**Wind-driven desert rover: product brief**

**Who needs it and why**
- Desert and planetary research teams want cheap rovers that the wind rolls across open ground while they log weather, position and pictures.
- The product is a rolling rover without a motor, steering or brake.

**Volume and cost**
- Ten a year.
- At most 3,000 euros each to build, with any tooling paid off within the first year.

**Size and mass**
- At most 1.2 m in diameter and 1.5 m long, to fit a pickup bed.
- At most 4.5 kg without the user's instruments.

**Rolling**
- Starts by itself on level, firm sand in a 5 m/s wind, carrying its payload.
- Withstands a 10 m/s wind while held still.
- Rolls at up to 300 rpm.
- Survives a 100 mm drop onto hard ground.
- Laden, keeps its instruments at least 100 mm above flat ground.

**Instruments**
- Carries 0.3 kg of user equipment in a space of 90 × 80 × 50 mm.
- The camera stays upright while rolling, within 20° of level in a 5 m/s wind.
- Logs position, attitude, weather and distance rolled, and carries a recovery beacon.
- Runs six hours at 6 W.
- Charges from field supplies of 15 to 24 V through a 5.5 × 2.1 mm plug.

**Environment**
- −10 to 50 °C, full sun, blown sand, stones and thorn scrub.
- IP54 for the electronics.

**Service**
- One damaged member of the rolling structure can be changed in the field with hand tools, leaving the others in place.
- Batteries and instruments come out without taking the rolling structure apart.

Processes and suppliers are open.

---

**What the wind must do**

1. **Loads.** The pieces add up to about 3.8 kg dry, so 4.1 kg laden, or 40 N. A sail of about 0.53 m² gives ½ × 1.2 × 10² × 0.53 × 1.17 = 37 N at 10 m/s and 9.3 N at 5 m/s. That small force governs the design.

2. **A cage round a hanging frame.** Sails fixed in the cage would tumble the camera with them. A 1.2 m inflated ball would catch ½ × 1.2 × 5² × 0.47 × 1.13 = 8 N without a sail, but one thorn ends its run. I choose an open cage turning on two hubs. Inside hangs a frame with one sail and a low instrument pod.

**A cage that rolls and springs**

3. **Thirteen pairs of rods.** Thirteen rods wind each way and cross in three rings of clips. Plain meridians would let one hub twist against the other; crossed rods brace the cage. It stands on two middle clips and must tip over one to roll. A rigid cage needs 40.2 × 116 / 495 = 9.4 N for that, slightly more than the sail gives. At the same weight eleven pairs would need 11.3 N.

4. **Straight 4 mm glass-fibre rod.** Stock rod is sprung into shape, so it needs no mould. I estimate 340 MPa laden and 700 MPa when a drop brings the pod to the ground, against 1000 MPa. Rolling bends the rods anew each turn, so their fatigue life must still be worked out. Rod of 6 mm would raise the bending stress by half for the same curve, and the rods' mass from 1.14 to 2.6 kg, which breaks the mass limit.

5. **One metre across.** The shoes roll on a 1,016 mm circle. At 1.2 m the same rods would sag (1.2 / 1.016)³ = 1.6 times as far. I estimate 47 mm of sag laden. Treated as a linear spring, the cage stops a 100 mm drop in about 155 mm, at 3.3 g.

6. **Clips with a tread.** Two screws from inside clamp both rods, with a shim between them, to an outer shoe. Only the shoe meets the ground, and it can be changed. A cord round the middle ring holds the clips in. At 300 rpm the middle half of the rods and the clips there, 0.64 kg, add 0.64 × 31.4² × 0.5 / 2π = 50 N to its 35 N.

**Hubs guarded against sand**

7. **Bearings.** Each hub has two sealed stainless 6001 bearings, 23 mm between centres. A 100 mm drop puts 2.3 × 9.81 × 3.3 / 2 = 37 N across a hub, beside up to 85 N of outward push from the rods. Both are far below the bearings' static rating of about 2.4 kN. The two bearings sit in one aluminium sleeve, because a seat in nylon would loosen in the heat. A 1 mm labyrinth and a felt ring keep sand from the seals.

8. **No drive torque.** Friction of at most 0.05 N m a hub is an estimate. Without payload the pod's righting moment is 1.37 × 9.81 × 0.266 = 3.6 N m, so friction tilts the frame by under 2°.

9. **Rods that come out singly.** Bonded aluminium ferrules plug into 26 reamed sockets in each hub. A clamp ring locks their necks. With it off, the rods' own spring keeps the others seated.

**A sail that spills the wind**

10. **Height.** The sail's centre is about 82 mm above the axis. At 5 m/s the frame leans about asin(9.3 × 0.082 / 3.6) = 12°. In stronger wind it leans further and sheds load.

11. **Bows, stays and hoop.** The sail has its own tube hoop, tied to two 5 mm bows with 16 cable ties. Eight 3 mm stays steady the pod. All are 7075, rolled in one plane. A cord between the yokes takes 85 N of the rods' outward push.

**A pod that opens from below**

12. **Shell and hatch.** The pod is 410 × 150 × 112 mm. Moulds for the shell alone could use up the cost aim over ten units, so it is printed in PA12. It is longer than the shop's printer, hence two halves with a bonded lap. A 1 mm sheet of white polycarbonate stands on posts 7 mm above it as a sun roof. Bare, the pod's top would take up about 0.41 × 0.15 × 1000 × 0.3 = 18 W of sun; as the pod sheds about 2.5 W for each degree, that is 7 °C. The sheet covers four fifths of the top and passes on some of its own heat, so I count on 4 °C less. The floor is a 1.5 mm aluminium hatch in the shade, which sheds the computer's heat. It comes down with battery, payload and boards.

13. **Power and leads.** With a fifth kept for losses and reserve, a 69 Wh pack of six cells gives 69 × 0.8 / 6 = 9.2 h when warm. Four cells would give 6.1 h, and less than six in frost. No cable crosses the hubs: magnets in the left hub pass a Hall probe on the frame. Its lead follows a stay to a sealed plug. Leads between shell and hatch have loops, so the hatch can be lowered before they are unplugged.

**Making ten a year**

- Nylon powder printing: shells, hubs, clamp rings, yokes, clips, deck and covers. Bores that matter are turned or reamed afterwards.
- Turning: ferrules, sleeves, spacers, collars and shafts.
- Rolling from rod or tube: bows, stays and hoop. The hoop's joiner is sawn from rod.
- Laser: sail, wear patch, hatch, felt, foam pads and gaskets.
- Routing: window and sun roof, since a laser chars polycarbonate.
- Bought: rods, bearings, electronics, cords, ties, seals, screws, the socket's label, and the strap with its ground anchor. The carrier board goes through a board line.

**Assembly from the pod outwards**

1. Bond the shells; fit inserts, panel parts, camera, antennas and sun roof.
2. Load the hatch, plug in the leads and screw it up.
3. Clamp the lower bow to the roof; add yokes with shafts, upper bow, stays and axial cord.
4. Sew the sail round its hoop and tie it in.
5. Press the bearings into the sleeves, fit the hubs and tighten the locknuts to 6 N m.
6. Bond ferrules to the straight rods, then spring the rods in, inner ones first.
7. Fit clamp rings, caps, clips and girth cord. Spin the cage to check clearance.

To change a rod, remove both clamp rings and open its three clips.

**Check against the brief**

| Target | Verdict |
|---|---|
| Ten a year, 3,000 euros | Not costed. Stock rod, printing and the absence of moulds serve it; quotes for ten sets must settle it |
| 1.2 m diameter, 1.5 m long | Met: 1,016 and 1,287 mm |
| 4.5 kg | Met: the pieces add up to about 3.8 kg, and a larger sail may bring that to 4.0 kg. Weigh the first |
| Start at 5 m/s | Missed: a rigid cage needs 9.4 N, and hub friction 0.1 / 0.495 = 0.2 N. The sail gives 9.3 N upright and about 9.3 × cos² 12° = 8.9 N when it leans, so a rigid cage would not start. The sail must grow by about a quarter, as much below the axis as above it, so that its centre rises no further: 11.6 × cos² 15° = 10.8 N, against 10.1 N needed at 4.0 kg dry. Those 7 % leave out the sand's drag and wind aslant to the sail; work out both first. Below the axis the pod is in its way, so outline, hoop and bows have to be worked out anew. Settle its size from the weighed mass, and check that it clears the cage in a drop |
| Held in 10 m/s | To be tested; estimated lean about 40° without payload, more with the larger sail |
| 300 rpm | To be tested |
| 100 mm drop | To be tested; a drop of about 140 mm brings the pod to the ground. At 4.0 kg dry, with the larger sail, the cage sags 47 × 4.3 / 4.1 = 49 mm laden, and a drop of about 130 mm is enough for that. Landing on one clip, whose cord eye cuts the pod's travel from 171 to 166 mm, is not worked out yet and must be |
| 100 mm clearance | To be tested: 171 mm with a round cage, about 124 mm laden, and about 115 mm when the pod leans too; about 110 mm at 4.0 kg dry |
| Camera within 20° | To be tested; about 12° of lean and up to 2° from friction worked out. The larger sail leans it asin(11.6 × 0.082 / 3.6) = 15°, so 17° in all |
| Payload and space | Met: 0.3 kg, on a 116 × 100 mm deck with 60 mm free above |
| Logging and beacon | To be tested: sensors, memory card and radio are fitted, but their software is still to be written |
| Six hours | To be tested: 9.2 h worked out for warm cells. At −10 °C they must still give 6 × 6 / (69 × 0.8) = 65 % of their charge |
| 15 to 24 V charging | To be tested with the cells at 0 to 40 °C, where a full charge takes about ten hours at 1 A; missed in the rest of the temperature range, where the charger stays off. Charge it in a heated tent in frost and by night in hot weather; a label at the socket says so. Is that enough for the buyer? |
| −10 to 50 °C | Missed in dead calm and full sun: an estimated 57 to 62 °C in the pod, against 60 °C for the cells; without the sun roof it would be 61 to 66 °C. It needs a pack rated above 62 °C, with the cut-off raised to suit; until then park it in shade. Test the roof in calm at 50 °C. A cut-off on the carrier board unloads the cells at 60 °C and reconnects them as they cool, so that the beacon comes back. At most about 58 °C in rolling wind |
| IP54 | To be tested |
| Blown sand, stones, thorn scrub | Not shown: the cage is open, so scrub can reach the sail and stones the pod. Try hubs, sail and rods in all three |
| Rod change | To be tested: an inner rod has to be threaded out between the outer ones |
| Pod service | Not shown: twelve screws free the hatch, but its 410 × 150 mm must be tilted out between middle clips 239 mm apart, past the girth cord. Work out that path on the model |

Two more weaknesses stay open. The thirteen-sided cage lifts its axis 13 mm at each clip, which shakes the camera; whether that calls for a soft mount has to be worked out. And switching off does not stop the rover, so it must be tethered when parked. A strap and ground anchor come with it. The anchor must hold 4 × 37 × 1.25 = 185 N in sand, for gusts of 20 m/s on the larger sail; a pull test has to show that.

The model that follows leaves out label, strap and anchor, and does not have the larger sail or the pack rated above 62 °C yet. That sail must be worked out and drawn before release.

design.py (build123d, millimetres) builds the pieces and their assembly, and ends with product, the parts list, where each made piece names the folder of its shop programs. Its other words: bodies: what moves as one, the first standing still; joins: how the copies of a body hold; joints: a tree, each at 0 in the pose drawn; rolls: how it runs on the floor; cables: drawn only; order: each copy with the way it comes from, and how far; show: about six seconds of the product at work; along: threaded on before the wire is fixed; wobbles: wheels off centre; yearly: how many are made in a year; spec: the ratings, loads, sizes and flows of such a product; tools: tool points with their payload; tolerances: datums, sizes and fits that matter, by piece. Part 1 of 2:

FILE: design.py
"""Wind-driven tumbleweed rover: a cage of crossed arcs rolls round a hanging frame with a sail and an instrument pod."""
import math
from itertools import accumulate, pairwise

from build123d import *


# ---- Cage: straight glass-fibre rods, sprung between the hubs. They pull the girth cord taut with 35 N and the axial cord with 85 N.
# The rods bear 1000 MPa: 340 under the laden weight, and 700 when a fall of 0.14 m on hard ground brings the pod down to it.
AXIS_Z = 494.7  # it rests on two middle clips; the cage is round, not flattened by its own weight
PAIRS = 13  # right-hand and left-hand arcs; as many clips stand in each of the three rings
PITCH = 360 / PAIRS
ARC_D = 4
CAGE_R, MIDDLE_CROSS = 500, 12  # middle ring: radius, half the crossing angle
SIDE_X, SIDE_R, SIDE_SLOPE, SIDE_CROSS = 588, 268, 63, 7
CLIP_L, CLIP_W, CLIP_H, CLIP_WAIST, CLIP_TIP = 40, 14, 8, 10, (7, 6)  # the shoe is widest and highest along its waist
JAW_L, CLIP_BORE, CLIP_GAP, CLIP_HOLES, SHIM_T = 22, 4.2, 0.5, 9.2, 1.5
LAYER = (ARC_D + SHIM_T) / 2  # at a clip each arc lies this far from the cage's mean surface
CLIP_RUN = 22
GIRTH_D = 1.5
GIRTH_X, GIRTH_DROP, GIRTH_EYE = 6, 9.5, 2.2  # the cord's eye stands beside the clip's screws

# ---- Hub and yoke: z runs outward along the axis from the yoke's inner face
YOKE_X, YOKE_D, YOKE_L = 576, 90, 25
HUB_D, HUB_BACK, ARC_Z, HUB_FACE = 120, 28, 52, 66
HUB_WALL, HUB_RIB, HUB_MOUTH, HUB_SOCKET_D = 1.6, 1.2, 71, 9.4
FLUTE_D, FLUTE_DEPTH = 5, 1.2
YOKE_WEB, NOSE_D, NOSE_Z, LABYRINTH = 14, 38, 15, 1
FELT_D, FELT_T, FELT_SEAT = 28, 3, 2.5
BEARING_BORE, BEARING_D, BEARING_W = 12, 28, 8  # 6001-2RS
BEARING_SEAT = BEARING_D - 0.025  # N6 in aluminium, with retaining compound for when the sun warms it
BEARING_Z, SPACER_L, NUT_COLLAR_L, SHOULDER_D = 18, 15, 4.5, 24
STACK_END = BEARING_Z + 2 * BEARING_W + SPACER_L
SLEEVE_D, SLEEVE_TIGHT, FLANGE_D, FLANGE_T = 32, 0.08, 49, 2.5
SHAFT_HEAD_D, SHAFT_HEAD_L = 22, 2
SHAFT_D, SHAFT_PLAY, SHAFT_THREAD, SHAFT_PITCH, SHAFT_END, RELIEF_D, RELIEF_L = 16, 0.04, 8, 1.25, 65, 6.2, 2.5
JOURNAL_END = STACK_END - 0.5
CROSS_Z, CROSS_SEAT, CROSS_HOLE = 7, 14, 4.2
FERRULE_R, FERRULE_D, FERRULE_PLAY, FERRULE_L, FERRULE_BORE, FERRULE_DEPTH = 30, 6, 0.04, 33, 4.2, 24
COLLAR_D, COLLAR_L, FERRULE_LEAD, NECK_D, NECK_Z, NECK_L = 7.6, 4, 0.4, 3.6, 2.5, 3  # the ferrule's stop, its mouth, and the neck that locks it
RING_D, RING_CIRCLE, RING_SCREWS, RING_SEAT, FORK_T, FORK_L = 80, 42, 6, 58.5, 2.6, 3
HUB_GASKET_T, HUB_GASKET_SEAT = 2, 1.3
CAP_D, CAP_HOLE = 23, 20  # a 13 mm socket reaches the locknut through the cap's hole
MAGNET_D, MAGNET_L, MAGNET_CIRCLE, PROBE_D, PROBE_ANGLE = 6, 3, 70, 6.5, 145
CORD_D, CORD_AT, KNOT_D, KNOT_Z = 2, (14, 10), 5, 6

# ---- Bows, stays and sail: x, height over the axis, degrees below level
BOW_D, BOW_BORE, BOW_SOCKET, BOW_INSET = 5, 5.3, 35, 5.5
CROWN, SHOULDER, FLANK = (0, 388, 0), (440, 280, 35), (YOKE_X + BOW_INSET, 48, 90)
BILGE, KEEL = (300, -184, 172), (25, -203, 180)
FOOT_INSET, FOOT_Z, FOOT_SLOPE, FOOT_RUN = 10, -13, 130, 100
HOOP_INSET, HEM_W, HEM_BORE, HEM_T, SAIL_T = 13, 11, 4.1, 0.3, 0.1
HOOP_D, HOOP_WALL, JOINER_D, JOINER_L, PATCH = 4, 0.5, 2.8, 40, (70, 30)
TIE_W, SMALL_TIE_W, TIE_T, TIE_REACH, TIE_TAIL, TIE_SLOT = 4.8, 2.5, 1.1, 27, 16, (8, 2)
TAILED_TIES = (-130, 10, 88, 160, 290)
UPPER_TIES = (-430, -275, 420, 510, 570)
LOWER_TIES = (-460, -365, 305, 345, 445, 480)
STAY_D, STAY_BORE = 3, 3.3
STAY_Y, STAY_POD_SLOPE, STAY_YOKE_SLOPE, STAY_SOCKET, STAY_ROOT_R = 60, 8, 75, 22, 24
LEAD_D, LEAD_LIFT, LEAD_WAY = 3, 3.2, (545, 515, 475, 430, 385, 345, 305)  # the Hall probe's lead on its stay
UPPER_STAY, LOWER_STAY = (236, 14), (290, 21)  # drop under the axis at the pod, place along the yoke

# ---- Pod: z from its underside. The floor is an aluminium hatch in the shade, which carries battery, payload and boards, and sheds the computer's heat.
POD_L, POD_W, POD_H, POD_CORNER, POD_EDGE, POD_DROP = 410, 150, 112, 8, 4, 322
WALL, SEAM_X, LAP, GLUE = 2, 30, 10, 0.3  # the shell is longer than the printer's room, so it has a bonded seam
RIM_W, RIM_T, ROOF_RIB = 16.5, 4.2, 8
ROOF_GAP, ROOF_T, ROOF_SLOT = 7, 1, (360, 28)  # the sun roof; its slot clears the lower bow and the saddles
HATCH_T, HATCH_INSET, HATCH_SLOT, CLINCH_D = 1.5, 6, (5, 3.8), 4.2  # the slots let the nylon grow in the heat
SEAL_CORD, SEAL_INSET, SEAL_GROOVE, SEAL_DEPTH, SEAL_CORNER = 4, 12.5, 5, 2.7, 8
CAMERA_X, CAMERA_Z, BEZEL_D, BEZEL_L = 146, 56, 50, 14
WINDOW_D, WINDOW_T, TURRET_L, LENS_HOLE, BEZEL_CIRCLE = 30, 2, 9, 17, 40
ORING_BORE, ORING_CORD, ORING_GROOVE, ORING_DEPTH, WINDOW_LIFT = 20, 3, 3.8, 2, 0.4
GASKET_D, GASKET_T, GASKET_SEAT = 47.4, 3, 2  # between bezel and wall
CAMERA_HOLES, CAMERA_POST = 21, 10
COVER_AT, COVER, COVER_WALL, COVER_PEGS = (150, -38), (44, 36, 18), 2, 36
CLAMP_X, CLAMP_L, CLAMP_W, CLAMP_HOLES, CLAMP_GAP, CLAMP_TOP, LINER_D = 150, 12, 22, 14, 0.6, 6, 7
BATTERY_X, BATTERY, PAD, PAD_SEAT = -128, (111, 70, 19.5), (90, 40, 3), 2
DECK_Z = HATCH_T + 2 * PAD_SEAT + BATTERY[2]
DECK, DECK_HOLES, FENCE_T, FENCE_H, FENCE_NOTCH = (116, 100, 2.5), (50, 86), 1.6, 14, 16
PAYLOAD_HOLES, STRAP_SLOT, STRAP_Y = (92, 86), (22, 3), 44  # four M3 and two slots; 60 is free above the deck
BOARD_Z, PCB_T = 8, 1.6
GAP_PAD, GAP_PAD_AT = (36, 30, 7), (1, 4)  # under the processor
LOOM_AT, LOOM_DROP, LOOM_D, LOOM_BAR = (-66, 52), 8.5, 5, 4  # the long sensor leads are tied under the roof here
CARRIER_AT, CARRIER, CARRIER_MIDDLE, CARRIER_CORNER = (22, 14), (136, 70), (-18, 0), 3
CARRIER_HOLES = [(x, y) for x in (-82, -46, 46) for y in (-31, 31)]
COMPUTER_AT, COMPUTER_HOLES = (118, 10), (58, 49)  # Raspberry Pi hole pattern
MODULE_Y, MODULE, MODULE_HOLES = -39, (36, 22), 30
IMU_X, BEACON_X, RECEIVER_X = 0, 42, 84
PANEL_Z, WEATHER_X, VENT_X, JACK_X, SWITCH_X, STRIP_X = 66, -155, -95, -45, -5, 100  # rear wall
SHIELD_D, SHIELD_BORE, SHIELD_HOLES, SHIELD_POST, SHIELD_BASE = 34, 22, 42, 7, 2  # round the weather sensor
LOUVRES, LOUVRE_PITCH, LOUVRE_L, LOUVRE_T = 5, 7, 9, 1.5
INLET_AT = (38, 84)  # the Hall probe's socket in the left end wall
WASHER_T = 1  # sealing washers under the panel parts
# Connectors: series, pins, pitch, and the socket's length, width and height. No plug fits a socket of another kind
CONNECTORS = {"Supply": ("Molex Micro-Fit", 3, 3, 9.7, 4.4, 9.9), "Power": ("JST VH", 2, 3.96, 8, 8.5, 9.5), "Feed": ("JST XH", 4, 2.5, 12.4, 5.75, 7),
              "Charge lead": ("JST XH", 2, 2.5, 7.4, 5.75, 7), "Probe": ("JST PH", 3, 2, 7.9, 4.5, 6), "Sensor": ("JST PH", 4, 2, 9.9, 4.5, 6),
              "Serial": ("JST PH", 5, 2, 11.9, 4.5, 6), "Position": ("JST PH", 6, 2, 13.9, 4.5, 6), "Signal": ("JST PH", 8, 2, 17.9, 4.5, 6)}
PIN_HOLE = {"Molex Micro-Fit": 1.02, "JST VH": 1.7, "JST XH": 1, "JST PH": 0.75}
SOCKET_WALL, SOCKET_FLOOR, PLUG_GRIP, PLUG_TIGHT = 0.6, 1.5, 2, 0.04
HEADER, HEADER_Y, HEADER_PITCH, HEADER_PLUG_TOP = (51, 5, 8.5), 24.5, 2.54, 16.5
KEY_PIN, KEY_L = 20, 6  # this spare ground pin is cut off, and its place in the plug is blanked
# On the carrier board: connector, place and turn. The two sensor sockets lie on one bus and may be swapped
SOCKETS = {"battery": ("Supply", (-43, 12), 270), "switch": ("Power", (-25, 28), 0), "computer": ("Feed", (43, 8.5), 90), "charge": ("Charge lead", (-70, 28), 180),
           "signals": ("Signal", (44, -14), 270), "hall": ("Probe", (-34, -29), 0), "weather": ("Sensor", (-21, -29), 0), "imu": ("Sensor", (-7, -29), 0),
           "beacon": ("Serial", (13, -29), 0), "receiver": ("Position", (30, -29), 0)}
MODULE_SOCKET_Y, COAX_Y, RIBBON_AT = 8, -8.5, (14, -16.5)

# ---- Fasteners
CLEAR = {2.2: 2.4, 2.5: 2.7, 3: 3.4, 4: 4.5, 8: 8.4}
INSERT_D, INSERT_L = 4, 6  # heat-set, M3
PILOT_D, PILOT_L = 1.7, 7
CLIP_SCREW_L, CLIP_SCREW_PITCH, TIP_ROOM = 14, 0.98, 0.5  # blunt, so that its thread is full all the way into the shoe

UP = (Align.CENTER, Align.CENTER, Align.MIN)
DOWN = (Align.CENTER, Align.CENTER, Align.MAX)
CUT = Mode.SUBTRACT


# ---- Centre lines: lists of (point, heading), joined by straights and arcs
def node(place, along=0):
    """The point so far along a place's x axis, and that heading."""
    axis = place.x_axis
    return axis.position + axis.direction * along, axis.direction


def station(x, z, slope):
    return Pos(x, 0, z) * Rot(Y=slope)


def faired(nodes):
    """Wherever the heading changes, two tangent arcs lead from one node to the next."""
    out = nodes[:1]
    for (p, t), (q, u) in pairwise(nodes):
        if (t - u).length > 1e-6:
            chord, spread = q - p, 2 * (1 - t.dot(u))
            lead = chord.dot(t + u)
            leg = (math.sqrt(lead ** 2 + spread * chord.dot(chord)) - lead) / spread
            a, b = p + t * leg, q - u * leg
            out.append(((a + b) / 2, (b - a).normalized()))
        out.append((q, u))
    return out


def both_halves(half):
    """A line that is the same after half a turn about z."""
    other = [(Vector(-p.X, -p.Y, p.Z), Vector(t.X, t.Y, -t.Z)) for p, t in reversed(half) if abs(p.X) > 1e-6]
    return other + half


def backward(nodes):
    return [(p, -t) for p, t in reversed(nodes)]


def centre_line(nodes):
    return Wire([Edge.make_line(p, q) if (t - u).length < 1e-6 else Edge.make_tangent_arc(p, t, q) for (p, t), (q, u) in pairwise(nodes)])


def place_on(nodes, x):
    """The place where a bow passes x, with its own x along the bow."""
    line, low, high = centre_line(nodes), 0, 1
    for _ in range(30):
        middle = (low + high) / 2
        low, high = (middle, high) if (line @ middle).X < x else (low, middle)
    heading = line % low
    return station(x, (line @ low).Z, -math.degrees(math.atan2(heading.Z, heading.X)))


MIDDLE_CROSSING = station(0, CAGE_R, 0)
SIDE_CROSSING = station(SIDE_X, SIDE_R, SIDE_SLOPE)
FOOT = station(YOKE_X + FOOT_INSET, FOOT_Z, FOOT_SLOPE)
UPPER_RIM = faired([node(station(*s)) for s in (CROWN, SHOULDER, FLANK)])
LOWER_RIM = faired([node(FOOT, FOOT_RUN), node(station(*BILGE)), node(station(*KEEL))])


def arc_nodes(hand):
    """Hub to hub through three crossings; the right-hand arcs (1) lie over the left-hand ones (-1)."""
    middle = MIDDLE_CROSSING * Pos(Z=hand * LAYER) * Rot(Z=-hand * MIDDLE_CROSS)
    side = Rot(X=hand * PITCH / 2) * SIDE_CROSSING * Pos(Z=hand * LAYER) * Rot(Z=-hand * SIDE_CROSS)
    socket = Rot(X=hand * PITCH * 3 / 4) * station(YOKE_X + ARC_Z, FERRULE_R + FERRULE_L, 90)
    return both_halves(faired([node(middle, CLIP_RUN), node(side, -CLIP_RUN), node(side, CLIP_RUN), node(socket, -3), node(socket, FERRULE_DEPTH)]))


def upper_bow_nodes():
    return both_halves(UPPER_RIM + [node(station(FLANK[0], YOKE_D / 2 - BOW_SOCKET, 90))])


def lower_bow_nodes():
    return both_halves(backward([node(FOOT)] + LOWER_RIM))


def rim_nodes(inset, opening):
    """The sail's oval so far inside the bows, left open at the bottom."""
    half = UPPER_RIM + faired([UPPER_RIM[-1], LOWER_RIM[0]])[1:-1] + LOWER_RIM + [node(station(opening / 2, *KEEL[1:]))]
    return both_halves([(p + Vector(t.Z, 0, -t.X) * inset, t) for p, t in half])


def stay_ends(drop, inset):
    """A stay lies in a plane through the axis: its place at the pod's end wall and at the bottom of the yoke's socket."""
    return station(POD_L / 2, -math.hypot(drop, STAY_Y), -STAY_POD_SLOPE), station(YOKE_X + inset, -STAY_ROOT_R, -STAY_YOKE_SLOPE)


def stay_nodes(drop, inset):
    pod, yoke = stay_ends(drop, inset)
    return faired([node(pod, -STAY_SOCKET), node(pod, 5), node(yoke, -STAY_SOCKET - 3), node(yoke)])


def stay_planes(drop):
    """Rear and front."""
    return [Rot(X=way * math.degrees(math.atan2(STAY_Y, drop))) for way in (1, -1)]


def grid(centre, size):
    return [(centre[0] + i * size[0] / 2, centre[1] + j * size[1] / 2) for i in (-1, 1) for j in (-1, 1)]


def circle_of(diameter, count, start=0):
    return [Rot(Z=start + k * 360 / count) * Pos(diameter / 2, 0) for k in range(count)]


# ---- Places
AXIS = Pos(Z=AXIS_Z)
SIDES = [Rot(Z=180), Rot(Z=0)]  # left, right
ALONG = Rot(Y=90)  # turns z onto x
END = Plane((YOKE_X, 0, 0), x_dir=(0, 0, 1), z_dir=(1, 0, 0)).location
HUBS = [AXIS * side * END for side in SIDES]
MERIDIANS = [AXIS * Rot(X=k * PITCH) for k in range(PAIRS)]
MIDDLE_CLIPS = [meridian * MIDDLE_CROSSING for meridian in MERIDIANS]
SIDE_CLIPS = [meridian * Rot(X=PITCH / 2) * side * SIDE_CROSSING for side in SIDES for meridian in MERIDIANS]
SHOES = [place * Rot(Z=-cross) for places, cross in ((MIDDLE_CLIPS, MIDDLE_CROSS), (SIDE_CLIPS, SIDE_CROSS)) for place in places]
CLIP_SCREWS = circle_of(CLIP_HOLES, 2, 90)
FERRULES = [Pos(Z=ARC_Z) * p * ALONG for p in circle_of(2 * FERRULE_R, 2 * PAIRS, PITCH / 4)]
RING_HOLES = circle_of(RING_CIRCLE, RING_SCREWS)
MAGNETS = [Pos(Z=HUB_BACK) * p for p in circle_of(MAGNET_CIRCLE, 2)]
PROBE = Rot(Z=PROBE_ANGLE) * Pos(MAGNET_CIRCLE / 2, 0)
CROSS_HEAD, CROSS_NUT = (Pos(0, way * CROSS_SEAT, CROSS_Z) * Rot(X=-way * 90) for way in (-1, 1))
TAILED_TIE_PLACES = [place_on(upper_bow_nodes(), x) for x in TAILED_TIES]
TIE_PLACES = [place_on(upper_bow_nodes(), x) for x in UPPER_TIES] + [place_on(lower_bow_nodes(), x) * Rot(X=180) for x in LOWER_TIES]
LEAD_PLACES = [AXIS * SIDES[0] * stay_planes(UPPER_STAY[0])[1] * place_on(stay_nodes(*UPPER_STAY), x) for x in LEAD_WAY]
LEAD_TIES = LEAD_PLACES[::2]

POD = AXIS * Pos(Z=-POD_DROP)
FLIP = Rot(X=180)
HATCH_HOLES = [(k * (POD_L / 2 - HATCH_INSET) / 2, way * (POD_W / 2 - HATCH_INSET)) for k in range(-2, 3) for way in (-1, 1)]
HATCH_HOLES += [(way * (POD_L / 2 - HATCH_INSET), 0) for way in (-1, 1)]  # one in the middle of each end keeps the hatch flat on its seal
HATCH_INSERTS = [Pos(x, y, HATCH_T) * FLIP for x, y in HATCH_HOLES]
CAMERA = Pos(CAMERA_X, -POD_W / 2, CAMERA_Z) * Rot(X=90)  # z out of the front wall
BEZEL_HOLES = circle_of(BEZEL_CIRCLE, 3, 90)
WEATHER, VENT, SWITCH, JACK, STRIP = (Pos(x, POD_W / 2, PANEL_Z) * Rot(X=-90) for x in (WEATHER_X, VENT_X, SWITCH_X, JACK_X, STRIP_X))  # z out of the rear wall
INLET = Pos(-POD_L / 2, *INLET_AT) * Rot(Y=-90)
BEZEL_INSERTS = [Pos(Z=GASKET_SEAT) * p * FLIP for p in BEZEL_HOLES]
INSIDE = Pos(Z=-WALL) * FLIP  # from a wall's outer face to its inner one
CAMERA_SEAT, SHIELD_SEAT, INLET_SEAT = POD * CAMERA * INSIDE * Pos(Z=CAMERA_POST), POD * WEATHER * Pos(Z=SHIELD_POST), POD * INLET * Pos(Z=-WALL - WASHER_T)
SHIELD_SCREWS = circle_of(SHIELD_HOLES, 2)
LOOM = Pos(*LOOM_AT, POD_H - WALL - LOOM_DROP) * FLIP
PAYLOAD_DECK = POD * Pos(BATTERY_X, 0, DECK_Z)
DECK_POSTS = grid((BATTERY_X, 0), DECK_HOLES)
ROOF_POSTS = grid((0, 0), (380, 90)) + grid((0, 0), (128, 90))
PAYLOAD_INSERTS = [Pos(x, y, DECK[2]) for x, y in grid((0, 0), PAYLOAD_HOLES)]
STANDOFFS = ([(CARRIER_AT[0] + x, CARRIER_AT[1] + y) for x, y in CARRIER_HOLES] + grid(COMPUTER_AT, COMPUTER_HOLES)
             + [(x + way * MODULE_HOLES / 2, MODULE_Y) for x in (IMU_X, BEACON_X, RECEIVER_X) for way in (-1, 1)])
CARRIER_BOARD, COMPUTER = POD * Pos(*CARRIER_AT, BOARD_Z), POD * Pos(*COMPUTER_AT, BOARD_Z)
MODULES = {name: POD * Pos(x, MODULE_Y, BOARD_Z) for name, x in (("imu", IMU_X), ("beacon", BEACON_X), ("receiver", RECEIVER_X))}
MODULE_SOCKETS = {name: place * Pos(0, MODULE_SOCKET_Y, PCB_T) for name, place in MODULES.items()}
SOCKET_PLACES = {name: CARRIER_BOARD * Pos(*at, PCB_T) * Rot(Z=turn) for name, (_, at, turn) in SOCKETS.items()}
SOCKETS_OF = {kind: [SOCKET_PLACES[name] for name in SOCKETS if SOCKETS[name][0] == kind] for kind in CONNECTORS}
PLUGS_OF = {kind: places + [MODULE_SOCKETS[name] for name in MODULES if SOCKETS[name][0] == kind] for kind, places in SOCKETS_OF.items()}
CLAMPS = [Pos(Z=POD_DROP) * side * place_on(lower_bow_nodes(), CLAMP_X) for side in SIDES]  # square to the bow, so that a cap fits both ways round
CLAMP_SCREWS = circle_of(CLAMP_HOLES, 2, 90)


# ---- Rods
def bent_rod(nodes, diameter, wall=0):
    with BuildPart() as rod:
        with BuildSketch(Plane(nodes[0][0], z_dir=nodes[0][1])):
            Circle(diameter / 2)
            if wall:
                Circle(diameter / 2 - wall, mode=CUT)
        sweep(path=centre_line(nodes))
    return rod.part


def make_outer_arc():
    """Sold straight and drawn as sprung; with its two ferrules it is changed as a whole."""
    return bent_rod(arc_nodes(1), ARC_D)


def make_inner_arc():
    return bent_rod(arc_nodes(-1), ARC_D)


def make_upper_bow():
    return bent_rod(upper_bow_nodes(), BOW_D)


def make_lower_bow():
    return bent_rod(lower_bow_nodes(), BOW_D)


def make_upper_stay():
    return bent_rod(stay_nodes(*UPPER_STAY), STAY_D)


def make_lower_stay():
    return bent_rod(stay_nodes(*LOWER_STAY), STAY_D)


def hoop_nodes():
    return rim_nodes(HOOP_INSET, 1)


def make_sail_hoop():
    return bent_rod(hoop_nodes(), HOOP_D, HOOP_WALL)


def make_hoop_joiner():
    with BuildPart() as joiner:
        Cylinder(JOINER_D / 2, JOINER_L)
    return joiner.part


# ---- Clips: two screws from inside the cage clamp both arcs, with a shim between them, to a shoe. Nothing but the shoe's back meets the ground.
def clip_half(length, corner):
    """Tapered toward both ends, with a channel underneath whose roof lies on an arc along x."""
    foot = SHIM_T / 2 + CLIP_GAP
    with BuildPart() as half:
        for x, (width, top) in ((-length / 2, CLIP_TIP), (-CLIP_WAIST / 2, (CLIP_W, CLIP_H)), (CLIP_WAIST / 2, (CLIP_W, CLIP_H)), (length / 2, CLIP_TIP)):
            with BuildSketch(Plane.YZ.offset(x)) as section:
                with Locations((0, foot)):
                    Rectangle(width, top - foot, align=(Align.CENTER, Align.MIN))
                fillet(section.vertices().group_by(Axis.Y)[-1], corner)
        loft(ruled=True)
        with BuildSketch(Plane.YZ):
            SlotOverall(2 * LAYER + ARC_D, CLIP_BORE, rotation=90)
        extrude(amount=length, both=True, mode=CUT)
    return half.part


def make_clip_shoe():
    half = clip_half(CLIP_L, 2)
    with BuildPart() as shoe:
        add(half)
        with Locations(*CLIP_SCREWS):
            Cylinder(PILOT_D / 2, CLIP_SCREW_L - CLIP_H + TIP_ROOM, align=UP, mode=CUT)
    return shoe.part


def make_clip_shim():
    with BuildPart() as shim:
        with BuildSketch():
            RectangleRounded(CLIP_W, CLIP_W, 3)
            with Locations(*CLIP_SCREWS):
                Circle(CLEAR[2.2] / 2, mode=CUT)
        extrude(amount=SHIM_T / 2, both=True)
    return shim.part


def crossing_clip(cross, eye):
    """The inner jaw; its holes set the angle at which the arcs cross."""
    half = clip_half(JAW_L, 0.3)
    with BuildPart() as clip:
        with Locations(Rot(Z=cross) * FLIP):
            add(half)
        with Locations(*[Rot(Z=-cross) * p for p in CLIP_SCREWS]):
            Cylinder(CLEAR[2.2] / 2, CLIP_H, align=DOWN, mode=CUT)
        if eye:  # for the girth cord
            with BuildSketch(Plane.XZ):
                with Locations((GIRTH_X, -GIRTH_DROP)):
                    Rectangle(5, GIRTH_DROP - CLIP_TIP[1], align=(Align.CENTER, Align.MIN))
                    Circle(2.5)
                    Circle(GIRTH_EYE / 2, mode=CUT)
            extrude(amount=1.5, both=True)
    return clip.part


def make_middle_clip():
    return crossing_clip(MIDDLE_CROSS, True)


def make_side_clip():
    return crossing_clip(SIDE_CROSS, False)


def make_girth_cord():
    """A closed loop that holds the middle clips in and spaces them; its hitches are left out"""
    corners = [(Rot(X=k * PITCH) * Pos(GIRTH_X, way * 5, CAGE_R - GIRTH_DROP - (GIRTH_EYE - GIRTH_D) / 2)).position for k in range(PAIRS) for way in (1, -1)]
    with BuildPart() as cord:
        with BuildLine() as line:
            FilletPolyline(*corners, radius=8, close=True)
        with BuildSketch(Plane(line.wire() @ 0, z_dir=line.wire() % 0)):
            Circle(GIRTH_D / 2)
        sweep(path=line.wire())
    return cord.part


# ---- Hubs
def turned(profile):
    """A piece revolved about z from its (radius, z) corners."""
    with BuildPart() as piece:
        with BuildSketch(Plane.XZ):
            Polygon(*profile, align=None)
        revolve(axis=Axis.Z)
    return piece.part


def sleeve_profile(bore, outside, length, edge=0.3):
    r, R = bore / 2, outside / 2
    return [(r, 0), (R - edge, 0), (R, edge), (R, length - edge), (R - edge, length), (r, length)]


INNER_SPACER = (12.2, 16, SPACER_L)  # it alone sets the bearings apart: the second one is pressed in by both rings until it meets it


def ferrule_profile():
    """From the tail round the outside, and down the arc's drilled bore."""
    body, collar, neck, bore = (d / 2 for d in (FERRULE_D - FERRULE_PLAY, COLLAR_D, NECK_D, FERRULE_BORE))
    seat, floor = FERRULE_L - COLLAR_L, FERRULE_L - FERRULE_DEPTH
    return [(0, 0), (body - 0.6, 0), (body, 0.6), (body, NECK_Z), (neck, NECK_Z), (neck, NECK_Z + NECK_L), (body, NECK_Z + NECK_L), (body, seat), (collar, seat),
            (collar, FERRULE_L), (bore + FERRULE_LEAD, FERRULE_L), (bore, FERRULE_L - FERRULE_LEAD), (bore, floor), (0, floor - 0.3 * FERRULE_BORE)]


def nut_collar_profile(edge=0.3):
    r, R = CLEAR[SHAFT_THREAD] / 2, INNER_SPACER[1] / 2
    return [(r, 0), (R, 0), (R, NUT_COLLAR_L - edge), (R - edge, NUT_COLLAR_L), (r, NUT_COLLAR_L)]


def shaft_profile():
    head, body, journal, thread, relief = (d / 2 for d in (SHAFT_HEAD_D, SHAFT_D - SHAFT_PLAY, BEARING_BORE, SHAFT_THREAD, RELIEF_D))
    return [(0, -SHAFT_HEAD_L), (head, -SHAFT_HEAD_L), (head, 0), (body, 0), (body, BEARING_Z - 0.5), (body - 0.5, BEARING_Z), (journal, BEARING_Z),
            (journal, JOURNAL_END - 0.5), (journal - 0.5, JOURNAL_END), (relief, JOURNAL_END), (relief, JOURNAL_END + RELIEF_L), (thread, JOURNAL_END + RELIEF_L),
            (thread, SHAFT_END - 1), (thread - 1, SHAFT_END), (0, SHAFT_END)]


def make_ferrule():
    return turned(ferrule_profile())


def make_inner_spacer():
    return turned(sleeve_profile(*INNER_SPACER))


def make_bearing_sleeve():
    """Both outer rings are pressed into it; its flange is screwed to the hub, so that it can't creep round in warm nylon."""
    lip, seat, outside, flange = (d / 2 for d in (SHOULDER_D, BEARING_SEAT, SLEEVE_D + SLEEVE_TIGHT, FLANGE_D))
    foot, top = YOKE_WEB + FELT_SEAT, STACK_END + FLANGE_T
    with BuildPart() as sleeve:
        with BuildSketch(Plane.XZ):
            Polygon((lip, foot), (outside - 0.5, foot), (outside, foot + 0.5), (outside, STACK_END), (flange, STACK_END), (flange, top),
                    (seat + 0.5, top), (seat, top - 0.5), (seat, BEARING_Z), (lip, BEARING_Z), align=None)
        revolve(axis=Axis.Z)
        with Locations(*RING_HOLES):
            Hole(CLEAR[3] / 2)
    return sleeve.part


def flat_ring(bore, outside, thickness):
    with BuildPart() as ring:
        with BuildSketch():
            Circle(outside / 2)
            Circle(bore / 2, mode=CUT)
        extrude(amount=thickness)
    return ring.part


def make_shaft_felt():
    """It wipes the sleeve's end behind the labyrinth, and keeps sand off the bearing's own seal."""
    return flat_ring(SHAFT_D, FELT_D, FELT_T)


def make_hub_gasket():
    return flat_ring(HUB_MOUTH + 1, RING_D, HUB_GASKET_T)


def make_nut_collar():
    """It passes the locknut's force, 4 kN at 6 N m, to the inner ring and clears the seal."""
    return turned(nut_collar_profile())


def make_stub_shaft():
    with BuildPart() as shaft:
        add(turned(shaft_profile()))
        with Locations((0, 0, CROSS_Z)):
            Cylinder(CROSS_HOLE / 2, SHAFT_HEAD_D, rotation=(90, 0, 0), mode=CUT)
    return shaft.part


def flutes():
    with BuildSketch(Plane.XY.offset(HUB_BACK)) as sketch:
        with PolarLocations(HUB_D / 2 + FLUTE_D / 2 - FLUTE_DEPTH, 2 * PAIRS):
            Circle(FLUTE_D / 2)
    return sketch.sketch


def insert_hole():
    """The hole for a heat-set insert, down from z = 0."""
    return turned([(0, 0), (INSERT_D / 2, 0), (INSERT_D / 2, -INSERT_L - 1.5), (0, -INSERT_L - 1.5)])


def make_hub_body():
    """A closed drum with a reamed socket for each ferrule; a rib at each socket leads the arc's spring into both faces."""
    rim, nose, bore, mouth, recess = HUB_D / 2, NOSE_D / 2, SLEEVE_D / 2, HUB_MOUTH / 2, RING_D / 2 + 0.3
    floor, roof, inner = HUB_BACK + HUB_WALL, HUB_FACE - HUB_WALL, rim - FLUTE_DEPTH - HUB_RIB
    deck, ledge, seat = ARC_Z - HUB_SOCKET_D / 2, roof - HUB_GASKET_SEAT, FERRULE_L - COLLAR_L
    hole = insert_hole()
    with BuildPart() as hub:
        with BuildSketch(Plane.XZ):
            Polygon((bore, NOSE_Z), (nose - 1, NOSE_Z), (nose, NOSE_Z + 1), (nose, HUB_BACK), (rim - 1.5, HUB_BACK), (rim, HUB_BACK + 1.5), (rim, HUB_FACE - 1.5), (rim - 1.5, HUB_FACE),
                    (recess + 0.4, HUB_FACE), (recess, HUB_FACE - 0.4), (recess, ledge), (mouth + 0.5, ledge), (mouth, ledge - 0.5), (mouth, deck), (recess + HUB_WALL, deck),
                    (recess + HUB_WALL, roof), (inner, roof), (inner, floor), (nose, floor), (nose, STACK_END), (bore + 0.5, STACK_END), (bore, STACK_END - 0.5), align=None)
        revolve(axis=Axis.Z)
        with BuildSketch(Plane.XY.offset(floor)):  # screw pillars, ribbed to the ring of sockets
            with Locations(*RING_HOLES):
                Circle(4.2)
                Rectangle(mouth + 2 - RING_CIRCLE / 2, HUB_WALL, align=(Align.MIN, Align.CENTER))
        extrude(amount=deck + 0.5 - floor)
        with Locations(*[Pos(Z=STACK_END) * p for p in RING_HOLES]):
            Cylinder(4.2, STACK_END - deck, align=DOWN)
            add(hole, mode=CUT)
        with BuildSketch(Plane.XY.offset(floor)):
            with PolarLocations(recess + 0.5, 2 * PAIRS, PITCH / 4):
                Rectangle(inner - recess, HUB_RIB, align=(Align.MIN, Align.CENTER))
        extrude(amount=roof - floor)
        with Locations(*FERRULES):
            with Locations((0, 0, seat - 0.5)):
                Cylinder(HUB_SOCKET_D / 2 - 0.1, FERRULE_R + seat - recess, align=DOWN)
            with Locations((0, 0, seat)):
                Cylinder(COLLAR_D / 2 + 0.3, COLLAR_L, align=UP, mode=CUT)
                Cone(FERRULE_D / 2, FERRULE_D / 2 + 0.3, 0.3, align=DOWN, mode=CUT)
            Cylinder(FERRULE_D / 2, seat, align=UP, mode=CUT)
        extrude(flutes(), amount=HUB_FACE, mode=CUT)
        with Locations(*MAGNETS):
            Cylinder(MAGNET_D / 2 + HUB_WALL, MAGNET_L + 1.5, align=UP)
            Cylinder(MAGNET_D / 2 + 0.15, MAGNET_L, align=UP, mode=CUT)
    return hub.part


def make_clamp_ring():
    """It shuts the hub on a gasket. Its forks go over the ferrules' necks and draw them home; with the ring off, their own spring keeps the arcs in their sockets."""
    rim, spigot, guard, fork = RING_D / 2, BEARING_SEAT / 2 - 0.2, SHOULDER_D / 2, FERRULE_R + NECK_Z + 0.15
    roof, tip, tine, foot = HUB_FACE - HUB_WALL, STACK_END + 0.3, ARC_Z - FORK_L, STACK_END + FLANGE_T
    with BuildPart() as ring:
        with BuildSketch(Plane.XZ):
            Polygon((guard, tip), (spigot - 0.5, tip), (spigot, tip + 0.5), (spigot, roof), (fork, roof), (fork, tine + 1.5), (fork + 0.8, tine), (fork + FORK_T - 0.5, tine),
                    (fork + FORK_T, tine + 1), (fork + FORK_T, roof), (rim, roof), (rim, HUB_FACE), (CAP_HOLE / 2 + 0.4, HUB_FACE), (CAP_HOLE / 2, HUB_FACE - 0.4),
                    (CAP_HOLE / 2, roof), (guard, roof), align=None)
        revolve(axis=Axis.Z)
        with BuildSketch(*[Plane(place * Pos(FORK_L, 0, NECK_Z - 1)) for place in FERRULES]):
            SlotCenterToCenter(2 * FORK_L, NECK_D + 0.4)
        extrude(amount=NECK_L + 2, mode=CUT)
        with Locations(*[Pos(Z=roof) * p for p in RING_HOLES]):  # pillars that seat on the sleeve's flange, ribbed to spigot and forks
            Cylinder(4.5, roof - foot, align=DOWN)
            with Locations((spigot - 0.5 - RING_CIRCLE / 2, 0)):
                Box(fork - spigot + 1, HUB_RIB, roof - RING_SEAT + 2, align=(Align.MIN, Align.CENTER, Align.MAX))
        with Locations(*[Pos(Z=HUB_FACE) * p for p in RING_HOLES]):
            CounterBoreHole(CLEAR[3] / 2, 3.1, HUB_FACE - RING_SEAT)
    return ring.part


def make_yoke():
    """The drum that joins shaft, bows and stays; its recess is the labyrinth round the hub's nose."""
    rim, recess = YOKE_D / 2, NOSE_D / 2 + LABYRINTH
    own = END.inverse()
    with BuildPart() as yoke:
        with BuildSketch(Plane.XZ):
            Polygon((SHAFT_D / 2 + 0.6, 0), (rim - 1.5, 0), (rim, 1.5), (rim, YOKE_L - 1), (rim - 1, YOKE_L), (recess + 0.5, YOKE_L), (recess, YOKE_L - 0.5),
                    (recess, YOKE_WEB), (SHAFT_D / 2, YOKE_WEB), (SHAFT_D / 2, 0.6), align=None)
        revolve(axis=Axis.Z)
        with BuildSketch(Plane.XY.offset(HUB_WALL)):  # pockets beside the lower sockets and the probe
            Circle(rim - HUB_WALL)
            Circle(recess + HUB_WALL, mode=CUT)
            Polygon((0, 0), (-rim, 19), (-rim, -19), align=None, mode=CUT)
            with Locations(PROBE):
                Rectangle(YOKE_D / 3, PROBE_D + 5, mode=CUT)
        extrude(amount=YOKE_L, mode=CUT)
        with BuildSketch(Plane.XY.offset(1)):  # ribs for the upper bow and the cross bolt
            Rectangle(YOKE_D, 11)
            Rectangle(12, YOKE_D)
            Circle(rim - HUB_WALL / 2, mode=Mode.INTERSECT)
            Circle(recess, mode=CUT)
        extrude(amount=YOKE_WEB - 1)
        with Locations(own * FOOT * Pos(X=10) * ALONG):
            Cylinder(BOW_D / 2 + 3, BOW_SOCKET - 10, align=UP)
        with Locations(own * FOOT * Pos(X=BOW_SOCKET) * ALONG, Pos(rim, 0, BOW_INSET) * ALONG):
            CounterSinkHole(BOW_BORE / 2, BOW_BORE / 2 + 0.5, BOW_SOCKET, 60)
        with Locations(*[own * plane * stay_ends(*stay)[1] * ALONG for stay in (UPPER_STAY, LOWER_STAY) for plane in stay_planes(stay[0])]):
            Cylinder(STAY_BORE / 2, STAY_SOCKET + 3, align=DOWN, mode=CUT)
            with Locations((0, 0, 2 - STAY_SOCKET)):
                Cone(STAY_BORE / 2 + 1.2, STAY_BORE / 2, 4, align=DOWN, mode=CUT)
        with Locations(CROSS_HEAD):
            Cylinder(4, rim, align=UP, mode=CUT)
            Cylinder(CLEAR[4] / 2, 2 * CROSS_SEAT, align=DOWN, mode=CUT)
        with BuildSketch(Plane(CROSS_NUT)):
            RegularPolygon(7.4 / 2, 6, major_radius=False)
        extrude(amount=rim, mode=CUT)
        with Locations(PROBE):
            Cylinder(PROBE_D / 2 + 0.15, YOKE_L, align=UP, mode=CUT)
        with Locations(*[(CORD_AT[0], way * CORD_AT[1], KNOT_Z) for way in (-1, 1)]):
            Cylinder(KNOT_D / 2 + 0.2, YOKE_WEB, align=UP, mode=CUT)
            Cylinder(CORD_D / 2 + 0.2, KNOT_Z, align=DOWN, mode=CUT)
    return yoke.part


# ---- Sail
def sail_outline():
    """The cloth in the flat, with a slot for each tie."""
    nodes = rim_nodes(HOOP_INSET + 4, KEEL[0])
    with BuildSketch() as cloth:
        with BuildLine():
            add(Rot(X=-90) * centre_line(nodes))
            Line(*[(p.X, p.Z) for p, _ in (nodes[0], nodes[-1])])
        make_face()
        with Locations(*[Rot(X=-90) * p * Pos(Z=-TIE_REACH - TIE_SLOT[1] / 2) * Rot(X=90) for p in TAILED_TIE_PLACES + TIE_PLACES]):
            SlotOverall(*TIE_SLOT, mode=CUT)
    return cloth.sketch


def make_sail():
    with BuildPart() as sail:
        extrude(sail_outline(), amount=SAIL_T, dir=(0, 0, 1))
    return sail.part


def make_wear_patch():
    with BuildPart() as patch:
        with BuildSketch():
            RectangleRounded(*PATCH, 8)
        extrude(amount=SAIL_T)
    return patch.part


def make_hem_tape():
    """Binding folded round the hoop and sewn to both faces of the cloth."""
    nodes = hoop_nodes()
    with BuildPart() as hem:
        with BuildSketch(Plane(nodes[0][0], x_dir=(0, 0, 1), z_dir=nodes[0][1])):
            Circle(HEM_BORE / 2 + HEM_T)
            Rectangle(HEM_W, SAIL_T + 2 * HEM_T, align=(Align.MIN, Align.CENTER))
            Circle(HEM_BORE / 2, mode=CUT)
            Rectangle(HEM_W, SAIL_T, align=(Align.MIN, Align.CENTER), mode=CUT)
        sweep(path=centre_line(nodes))
    return hem.part


def cable_tie(rod, across, reach, width, tail=0):
    """A tie that lies on top of a rod at the origin and reaches so far below it, with its head on top."""
    with BuildPart() as tie:
        with BuildSketch(Plane.YZ):
            with Locations((0, (rod / 2 - reach) / 2)):
                SlotOverall(rod / 2 + reach + 2 * TIE_T, across + 2 * TIE_T, rotation=90)
                SlotOverall(rod / 2 + reach, across, rotation=90, mode=CUT)
        extrude(amount=width / 2, both=True)
        with Locations((0, 0, (rod + TIE_T) / 2)):
            Box(width + 3, width + 1.5, width + 1, align=UP)
            if tail:
                Box(width, TIE_T, width + tail, align=UP)
    return tie.part


def make_rim_tie(tail=0):
    return cable_tie(BOW_D, BOW_D + 0.1, TIE_REACH, TIE_W, tail)


def make_tailed_rim_tie():
    return make_rim_tie(TIE_TAIL)


def make_lead_tie():
    return cable_tie(STAY_D, LEAD_D + 0.4, LEAD_LIFT + LEAD_D / 2 + 0.2, SMALL_TIE_W)


def make_loom_tie():
    return cable_tie(LOOM_D, LOOM_BAR + 0.1, LOOM_D / 2 + LOOM_BAR + 0.05, SMALL_TIE_W)


def make_axial_cord():
    end = YOKE_X + KNOT_Z
    half = [(CORD_D / 2, end), (KNOT_D / 2, end), (KNOT_D / 2, end + KNOT_D), (0, end + KNOT_D)]
    return turned([(r, -z) for r, z in reversed(half)] + half)


# ---- Pod
def tub(inset, foot=HATCH_T):
    """The pod's body so far under its skin."""
    with BuildPart() as body:
        with BuildSketch(Plane.XY.offset(foot)):
            RectangleRounded(POD_L - 2 * inset, POD_W - 2 * inset, POD_CORNER - inset)
        extrude(amount=POD_H - inset - foot)
        fillet(body.edges().group_by(Axis.Z)[-1], max(POD_EDGE - inset, 1))
    return body.part


def seal_line(grow=0):
    with BuildSketch() as line:
        RectangleRounded(POD_L - 2 * (SEAL_INSET - grow), POD_W - 2 * (SEAL_INSET - grow), SEAL_CORNER + grow)
    return line.sketch


def pod_shell(keep):
    """One end of the hood, with its rim, seal groove, screw bosses, stay sockets and the saddle for the lower bow."""
    sockets = [Pos(Z=POD_DROP) * side * plane * stay_ends(*stay)[0] * ALONG for side in SIDES for stay in (UPPER_STAY, LOWER_STAY) for plane in stay_planes(stay[0])]
    skin, room, hole = tub(0), tub(WALL, HATCH_T + RIM_T), insert_hole()
    groove = Pos(Z=HATCH_T) * (seal_line(SEAL_GROOVE / 2) - seal_line(-SEAL_GROOVE / 2))
    saddle = clamp_half(POD_H - WALL / 2 - CLAMPS[0].position.Z, -CLAMP_GAP / 2)
    with BuildPart() as shell:
        add(skin)
        add(room, mode=CUT)
        with BuildSketch(Plane.XY.offset(HATCH_T)):
            RectangleRounded(POD_L - 2 * RIM_W, POD_W - 2 * RIM_W, 4)
        extrude(amount=RIM_T, mode=CUT)
        with Locations(*HATCH_INSERTS):
            Cylinder(4.5, 10, align=DOWN)
            add(hole, mode=CUT)
        extrude(groove, amount=SEAL_DEPTH, dir=(0, 0, 1), mode=CUT)
        with Locations((0, 0, POD_H - WALL / 2)), GridLocations(2 * CLAMP_X - CLAMP_L, 0, 2, 1):  # a rib across the roof at each saddle
            Box(WALL, POD_W - 2 * WALL + 0.5, ROOF_RIB, align=DOWN)
        with Locations(*[(x, y, POD_H + ROOF_GAP) for x, y in ROOF_POSTS]):  # posts for the sun roof
            Cylinder(3, ROOF_GAP, align=DOWN)
            Cylinder(PILOT_D / 2, PILOT_L - 1, align=DOWN, mode=CUT)
        with Locations(*CLAMPS):
            add(saddle)
            with Locations(*[Pos(Z=-CLAMP_GAP / 2) * p for p in CLAMP_SCREWS]):
                add(hole, mode=CUT)
        for drop, _ in (UPPER_STAY, LOWER_STAY):  # a web from each stay socket to the nearest corner
            with Locations((0, 0, POD_DROP - drop - 1)), GridLocations(POD_L - STAY_SOCKET, POD_W / 2 + STAY_Y - WALL / 2, 2, 2):
                add(block(STAY_SOCKET - WALL, POD_W / 2 - STAY_Y - WALL / 2, WALL, POD_CORNER - WALL - 0.5))
        with Locations(*sockets):
            with Locations((0, 0, -1.2)):
                Cylinder(4, STAY_SOCKET + 1, align=DOWN)
            with Locations((0, 0, 0.5)):
                CounterSinkHole(STAY_BORE / 2, STAY_BORE / 2 + 1.2, STAY_SOCKET + 0.5, 60)
        split(bisect_by=Plane.YZ.offset(SEAM_X), keep=keep)
    return shell.part


def make_left_shell():
    """Holds the panel parts, and the weather sensor's shield outside; its tongue laps inside the right shell."""
    half = pod_shell(Keep.BOTTOM)
    foot = HATCH_T + RIM_T + GLUE
    laps = [(tub(inset, foot) - tub(2 * WALL)) & Pos(SEAM_X + way * LAP / 2, 0) * Box(LAP, POD_W, POD_H, align=UP) for inset, way in ((WALL / 2, -1), (WALL + GLUE, 1))]
    with BuildPart() as shell:
        add(half)
        add(laps)
        for place, size in ((VENT, 12.3), (WEATHER, 16.3), (SWITCH, 16.3), (JACK, 8.3), (INLET, 8.3)):
            with Locations(place):
                Cylinder(size / 2, WALL, align=DOWN, mode=CUT)
        with BuildSketch(Plane(VENT)):  # rain hood over the vent
            Circle(14)
            Circle(12.5, mode=CUT)
            Rectangle(28, 14, align=(Align.CENTER, Align.MIN), mode=CUT)
        extrude(amount=10)
        with Locations(*[WEATHER * Pos(Z=SHIELD_POST) * p for p in SHIELD_SCREWS]):
            Cylinder(3, SHIELD_POST, align=DOWN)
            Cylinder(PILOT_D / 2, PILOT_L - 1, align=DOWN, mode=CUT)
        with Locations(LOOM * Pos(Z=-(LOOM_D + LOOM_BAR) / 2)):  # a bar between two cheeks takes the loom's tie
            Cylinder(LOOM_BAR / 2, 2 * SMALL_TIE_W, rotation=(0, 90, 0))
            with Locations((0, 0, LOOM_BAR / 2 + 0.3)), GridLocations(2 * SMALL_TIE_W + 1, 0, 2, 1):
                Box(WALL, LOOM_BAR + 2, LOOM_DROP - 1.5, align=DOWN)
    return shell.part


def make_right_shell():
    """Carries the camera behind a turret, whose face takes the window's O-ring."""
    half = pod_shell(Keep.TOP)
    with BuildPart() as shell:
        add(half)
        with Locations(CAMERA * Pos(Z=TURRET_L)):
            Cylinder(WINDOW_D / 2, TURRET_L, align=DOWN)
            Cylinder(LENS_HOLE / 2, TURRET_L + WALL, align=DOWN, mode=CUT)
        with BuildSketch(Plane(CAMERA).offset(TURRET_L)):
            Circle(ORING_BORE / 2 + ORING_GROOVE)
            Circle(ORING_BORE / 2, mode=CUT)
        extrude(amount=-ORING_DEPTH, mode=CUT)
        with Locations(*[CAMERA * p for p in BEZEL_HOLES]):
            Cylinder(CLEAR[3] / 2, WALL, align=DOWN, mode=CUT)
        with Locations(CAMERA * INSIDE * Pos(Z=CAMERA_POST)):
            with GridLocations(CAMERA_HOLES, CAMERA_HOLES, 2, 2):
                Cylinder(2.75, CAMERA_POST, align=DOWN)
                Cylinder(PILOT_D / 2, PILOT_L, align=DOWN, mode=CUT)
        with Locations((*COVER_AT, POD_H)):
            Cylinder(3, WALL, align=DOWN, mode=CUT)  # antenna lead
            with GridLocations(COVER_PEGS, 0, 2, 1):
                Cylinder(CLEAR[3] / 2, WALL, align=DOWN, mode=CUT)
    return shell.part


def make_hatch():
    """Twelve screws let it down with all that it carries, while the shell stays on its bow and stays; the leads are long enough to be unplugged then."""
    with BuildPart() as hatch:
        with BuildSketch():
            RectangleRounded(POD_L, POD_W, POD_CORNER)
            with Locations(*HATCH_HOLES):
                SlotOverall(*HATCH_SLOT, mode=CUT)
            with Locations(*STANDOFFS, *DECK_POSTS):
                Circle(CLINCH_D / 2, mode=CUT)
        extrude(amount=HATCH_T)
    return hatch.part


def make_hatch_seal():
    """Sponge cord, soft enough not to bow the hatch between its screws; groove and hatch squeeze it by a third."""
    line = seal_line().wire()
    with BuildPart() as seal:
        with BuildSketch(Plane(line @ 0, x_dir=(0, 0, 1), z_dir=line % 0)):
            Circle(SEAL_CORD / 2)
        sweep(path=line)
    return seal.part


def make_bezel():
    seat, mouth = TURRET_L + WINDOW_LIFT + WINDOW_T, WINDOW_D / 2 - 3.5
    bore, recess = WINDOW_D / 2 + 0.2, GASKET_D / 2 + 0.3
    hole = insert_hole()
    with BuildPart() as bezel:
        with BuildSketch(Plane.XZ) as section:
            Polygon((bore + 0.5, GASKET_SEAT), (recess, GASKET_SEAT), (recess, 0), (BEZEL_D / 2, 0), (BEZEL_D / 2, BEZEL_L), (mouth + 3.5, BEZEL_L),
                    (mouth, seat + 1), (mouth, seat), (bore, seat), (bore, GASKET_SEAT + 0.5), align=None)
            fillet(section.vertices().group_by(Axis.X)[-1].sort_by(Axis.Y)[-1], 8)
        revolve(axis=Axis.Z)
        with Locations(*BEZEL_INSERTS):
            add(hole, mode=CUT)
    return bezel.part


def make_bezel_gasket():
    with BuildPart() as gasket:
        with BuildSketch():
            Circle(GASKET_D / 2)
            Circle(WINDOW_D / 2 + 1, mode=CUT)
            with Locations(*BEZEL_HOLES):
                Circle(CLEAR[3] / 2, mode=CUT)
        extrude(amount=GASKET_T)
    return gasket.part


def make_window():
    with BuildPart() as window:
        Cylinder(WINDOW_D / 2 - 0.2, WINDOW_T, align=UP)
    return window.part


def make_sun_roof():
    """A white sheet with air under it; the saddles and the antenna cover stand up through its cut-outs."""
    with BuildPart() as roof:
        with BuildSketch():
            RectangleRounded(POD_L, POD_W, POD_CORNER)
            SlotOverall(*ROOF_SLOT, mode=CUT)
            with Locations((COVER_AT[0], 0)):
                Rectangle(COVER[0] + 4, COVER[1] / 2 + 2 - COVER_AT[1], align=(Align.CENTER, Align.MAX), mode=CUT)
            with Locations(*ROOF_POSTS):
                Circle(CLEAR[2.5] / 2, mode=CUT)  # room to grow in the heat
        extrude(amount=ROOF_T)
    return roof.part


def make_antenna_cover():
    length, width, height = COVER
    with BuildPart() as cover:
        with BuildSketch():
            RectangleRounded(length, width, 5)
        extrude(amount=height)
        fillet(cover.edges().group_by(Axis.Z)[-1], 3)
        with BuildSketch():
            RectangleRounded(length - 3 * COVER_WALL, width - 3 * COVER_WALL, 2)
            with GridLocations(COVER_PEGS, 0, 2, 1):
                Circle(3.5, mode=CUT)
        extrude(amount=height - COVER_WALL, mode=CUT)
        with GridLocations(COVER_PEGS, 0, 2, 1):
            Cone(1.1, 1.45, WALL, align=DOWN)
    return cover.part


def clamp_half(low, high):
    """The lower bow runs along x through the origin."""
    with BuildPart() as half:
        with BuildSketch(Plane.XY.offset(low)):
            RectangleRounded(CLAMP_L, CLAMP_W, 3)
        extrude(amount=high - low)
        Cylinder(LINER_D / 2 - 0.15, 2 * CLAMP_L, rotation=(0, 90, 0), mode=CUT)
    return half.part


def make_clamp_cap():
    half = clamp_half(CLAMP_GAP / 2, CLAMP_TOP)
    with BuildPart() as cap:
        add(half)
        with Locations(*CLAMP_SCREWS):
            Hole(CLEAR[3] / 2)
    return cap.part

def make_payload_deck():
    """It takes the user's instruments on top; underneath it fences the battery in and presses it between its pads."""
    hole = insert_hole()
    with BuildPart() as deck:
        with BuildSketch():
            RectangleRounded(*DECK[:2], 6)
            with GridLocations(*DECK_HOLES, 2, 2):
                Circle(CLEAR[3] / 2, mode=CUT)
            with GridLocations(0, 2 * STRAP_Y, 1, 2):
                SlotOverall(*STRAP_SLOT, mode=CUT)
        extrude(amount=DECK[2])
        with BuildSketch():
            RectangleRounded(BATTERY[0] + 1 + 2 * FENCE_T, BATTERY[1] + 1 + 2 * FENCE_T, FENCE_T)
            Rectangle(BATTERY[0] + 1, BATTERY[1] + 1, mode=CUT)
            Rectangle(DECK[0], FENCE_NOTCH, mode=CUT)  # the lead's way out, at either end
        extrude(amount=-FENCE_H)
        with Locations(*PAYLOAD_INSERTS):
            Cylinder(4, INSERT_L + 3, align=DOWN)
            add(hole, mode=CUT)
    return deck.part


def make_battery_pad():
    return block(*PAD, 3)


def make_sun_shield():
    """Overlapping cones on four ribs: wind passes to the weather sensor, sunlight doesn't."""
    outer, inner = SHIELD_D / 2, SHIELD_BORE / 2
    top = SHIELD_BASE + (LOUVRES - 1) * LOUVRE_PITCH + LOUVRE_L
    with BuildPart() as shield:
        with BuildSketch():
            Circle(outer)
            SlotCenterToCenter(SHIELD_HOLES, 7)
            Circle(inner, mode=CUT)
            with Locations(*SHIELD_SCREWS):
                Circle(CLEAR[2.2] / 2, mode=CUT)
        extrude(amount=SHIELD_BASE)
        with BuildSketch(Plane.XZ):
            with Locations(*[(0, SHIELD_BASE + k * LOUVRE_PITCH) for k in range(LOUVRES)]):
                Polygon((outer - LOUVRE_T, 0), (outer, 0), (inner + LOUVRE_T, LOUVRE_L), (inner, LOUVRE_L), align=None)
            with Locations((0, top)):
                Rectangle(inner + LOUVRE_T, LOUVRE_T, align=(Align.MIN, Align.MIN))
        revolve(axis=Axis.Z)
        with BuildSketch(Plane.XY.offset(SHIELD_BASE)):
            with PolarLocations(inner + 0.5, 4, 45):
                Rectangle(outer - inner - 1, LOUVRE_T, align=(Align.MIN, Align.CENTER))
        extrude(amount=top - SHIELD_BASE - LOUVRE_L + 1)
    return shield.part


def circuit_board(size, holes, hole=CLEAR[2.5], corner=2, middle=(0, 0)):
    with BuildPart() as board:
        with BuildSketch():
            with Locations(middle):
                RectangleRounded(*size, corner)
            with Locations(*holes):
                Circle(hole / 2, mode=CUT)
        extrude(amount=PCB_T)
    return board.part


def make_carrier_board():
    blank = circuit_board(CARRIER, CARRIER_HOLES, corner=CARRIER_CORNER, middle=CARRIER_MIDDLE)
    with BuildPart() as board:
        add(blank)
        for kind, at, turn in SOCKETS.values():
            series, pins, pitch = CONNECTORS[kind][:3]
            with Locations(Pos(*at) * Rot(Z=turn)), GridLocations(pitch, 0, pins, 1):
                Hole(PIN_HOLE[series] / 2)
    return board.part


# ---- Bought electronics
def lead_socket(kind):
    length, width, height = CONNECTORS[kind][3:]
    with BuildPart() as socket:
        Box(length, width, height, align=UP)
        with BuildSketch(Plane.XY.offset(SOCKET_FLOOR)):
            Rectangle(length - 2 * SOCKET_WALL, width - 2 * SOCKET_WALL)
            Rectangle(length / 3, width / 2, align=(Align.CENTER, Align.MIN))  # keyway
        extrude(amount=height, mode=CUT)
    return socket.part


def lead_plug(kind):
    length, width, height = CONNECTORS[kind][3:]
    with BuildPart() as plug:
        with BuildSketch(Plane.XY.offset(SOCKET_FLOOR)):
            Rectangle(length - 2 * SOCKET_WALL + PLUG_TIGHT, width - 2 * SOCKET_WALL + PLUG_TIGHT)
            Rectangle(length / 3 - 0.3, width / 2, align=(Align.CENTER, Align.MIN))  # key
        extrude(amount=height - SOCKET_FLOOR + PLUG_GRIP)
        with Locations((0, 0, height + PLUG_GRIP)):
            Box(length, width, 1, align=DOWN)
    return plug.part


def header_pin(pin):
    """Its place from the middle of the computer's 2 x 20 header."""
    return ((pin - 1) // 2 - 9.5) * HEADER_PITCH, (0.5 - pin % 2) * HEADER_PITCH


def make_header_plug():
    with BuildPart() as plug:
        with Locations((0, 0, HEADER_PLUG_TOP)):
            Box(HEADER[0] + 1.2, HEADER[1] + 1.2, 13, align=DOWN)
        Box(HEADER[0] - PLUG_TIGHT, HEADER[1] - PLUG_TIGHT, HEADER[2], align=UP, mode=CUT)
        with Locations((*header_pin(KEY_PIN), HEADER[2])):
            Box(1.2, 1.2, KEY_L - 1, align=DOWN)
    return plug.part


def populated(board, parts, kind=None):
    """A bought board with its socket and its larger parts: x, y, length, width, height; a negative height lies underneath."""
    socket = kind and lead_socket(kind)
    with BuildPart() as unit:
        add(board)
        for x, y, length, width, height in parts:
            with Locations((x, y, PCB_T if height > 0 else height)):
                Box(length, width, abs(height), align=UP)
        if kind:
            with Locations((0, MODULE_SOCKET_Y, PCB_T)):
                add(socket)
    return unit.part


def make_computer():
    board = circuit_board((85, 56), grid((0, 0), COMPUTER_HOLES), corner=3, middle=(10, 0))
    unit = populated(board, [(0, HEADER_Y, *HEADER), (*RIBBON_AT, 4, 21, 5.5),  # pin header, camera socket
                             (-3, 4, 15, 15, 8), (13, 4, 10, 15, 1.2), (-27, 0, 14, 12, -1.5),  # heat sink, memory, card
                             (44, 17.7, 21, 16, 13.5), (46, -1, 17, 13, 16), (46, -19, 17, 13, 16),  # network and USB
                             (-21, -25, 9, 7.5, 3.2), (-6.5, -25, 6.5, 7.5, 3), (7, -25, 6.5, 7.5, 3)])
    with BuildPart() as computer:
        add(unit)
        with Locations(Pos(0, HEADER_Y, PCB_T + HEADER[2]) * Pos(*header_pin(KEY_PIN))):
            Box(1.6, 1.6, KEY_L, align=DOWN, mode=CUT)
    return computer.part


def module(socket, *parts):
    return populated(circuit_board(MODULE, [(way * MODULE_HOLES / 2, 0) for way in (-1, 1)]), parts, SOCKETS[socket][0])


def make_inertial_unit():
    return module("imu", (0, -1, 5, 4, 1.2))


def make_beacon_radio():
    return module("beacon", (0, -0.5, 20, 11, 3), (0, COAX_Y, 3, 3, 2))


def make_satellite_receiver():
    return module("receiver", (0, -0.5, 10, 10, 2.5), (0, COAX_Y, 3, 3, 2))


def make_weather_sensor():
    """The chip sits in the porous cap at the end of a plastic stem, in the outside air."""
    return stepped((16, -8, 0), (-19, 0, 4), (12, 4, 24), (14, 24, 40))


def make_camera():
    board = populated(circuit_board((28, 28), grid((0, 0), (CAMERA_HOLES, CAMERA_HOLES)), CLEAR[2.2]), [(0, 0, 21, 5, 2.5), (0, 0, 15, 15, -7)])
    with BuildPart() as camera:
        add(board)
        Cylinder(7.5, CAMERA_POST + WALL + TURRET_L - 1, align=DOWN)
        fillet(camera.edges().group_by(Axis.Z)[0], 2)
    return camera.part


def block(length, width, height, corner):
    with BuildPart() as piece:
        with BuildSketch():
            RectangleRounded(length, width, corner)
        extrude(amount=height)
    return piece.part


def make_patch_antenna():
    return block(25, 25, 8, 2)


def make_strip_antenna():
    return block(80, 15, 1, 1)


def make_battery():
    with BuildPart() as pack:
        Box(*BATTERY, align=UP)
        fillet(pack.edges().filter_by(Axis.Y), 9)
    return pack.part


def stepped(*steps, bore=0):
    """A bought round part from (diameter, from z, to z); a negative diameter is a hexagon's width across flats."""
    with BuildPart() as piece:
        for size, low, high in steps:
            with BuildSketch(Plane.XY.offset(low)):
                if size > 0:
                    Circle(size / 2)
                else:
                    RegularPolygon(-size / 2, 6, major_radius=False)
                if bore:
                    Circle(bore / 2, mode=CUT)
            extrude(amount=high - low)
    return piece.part
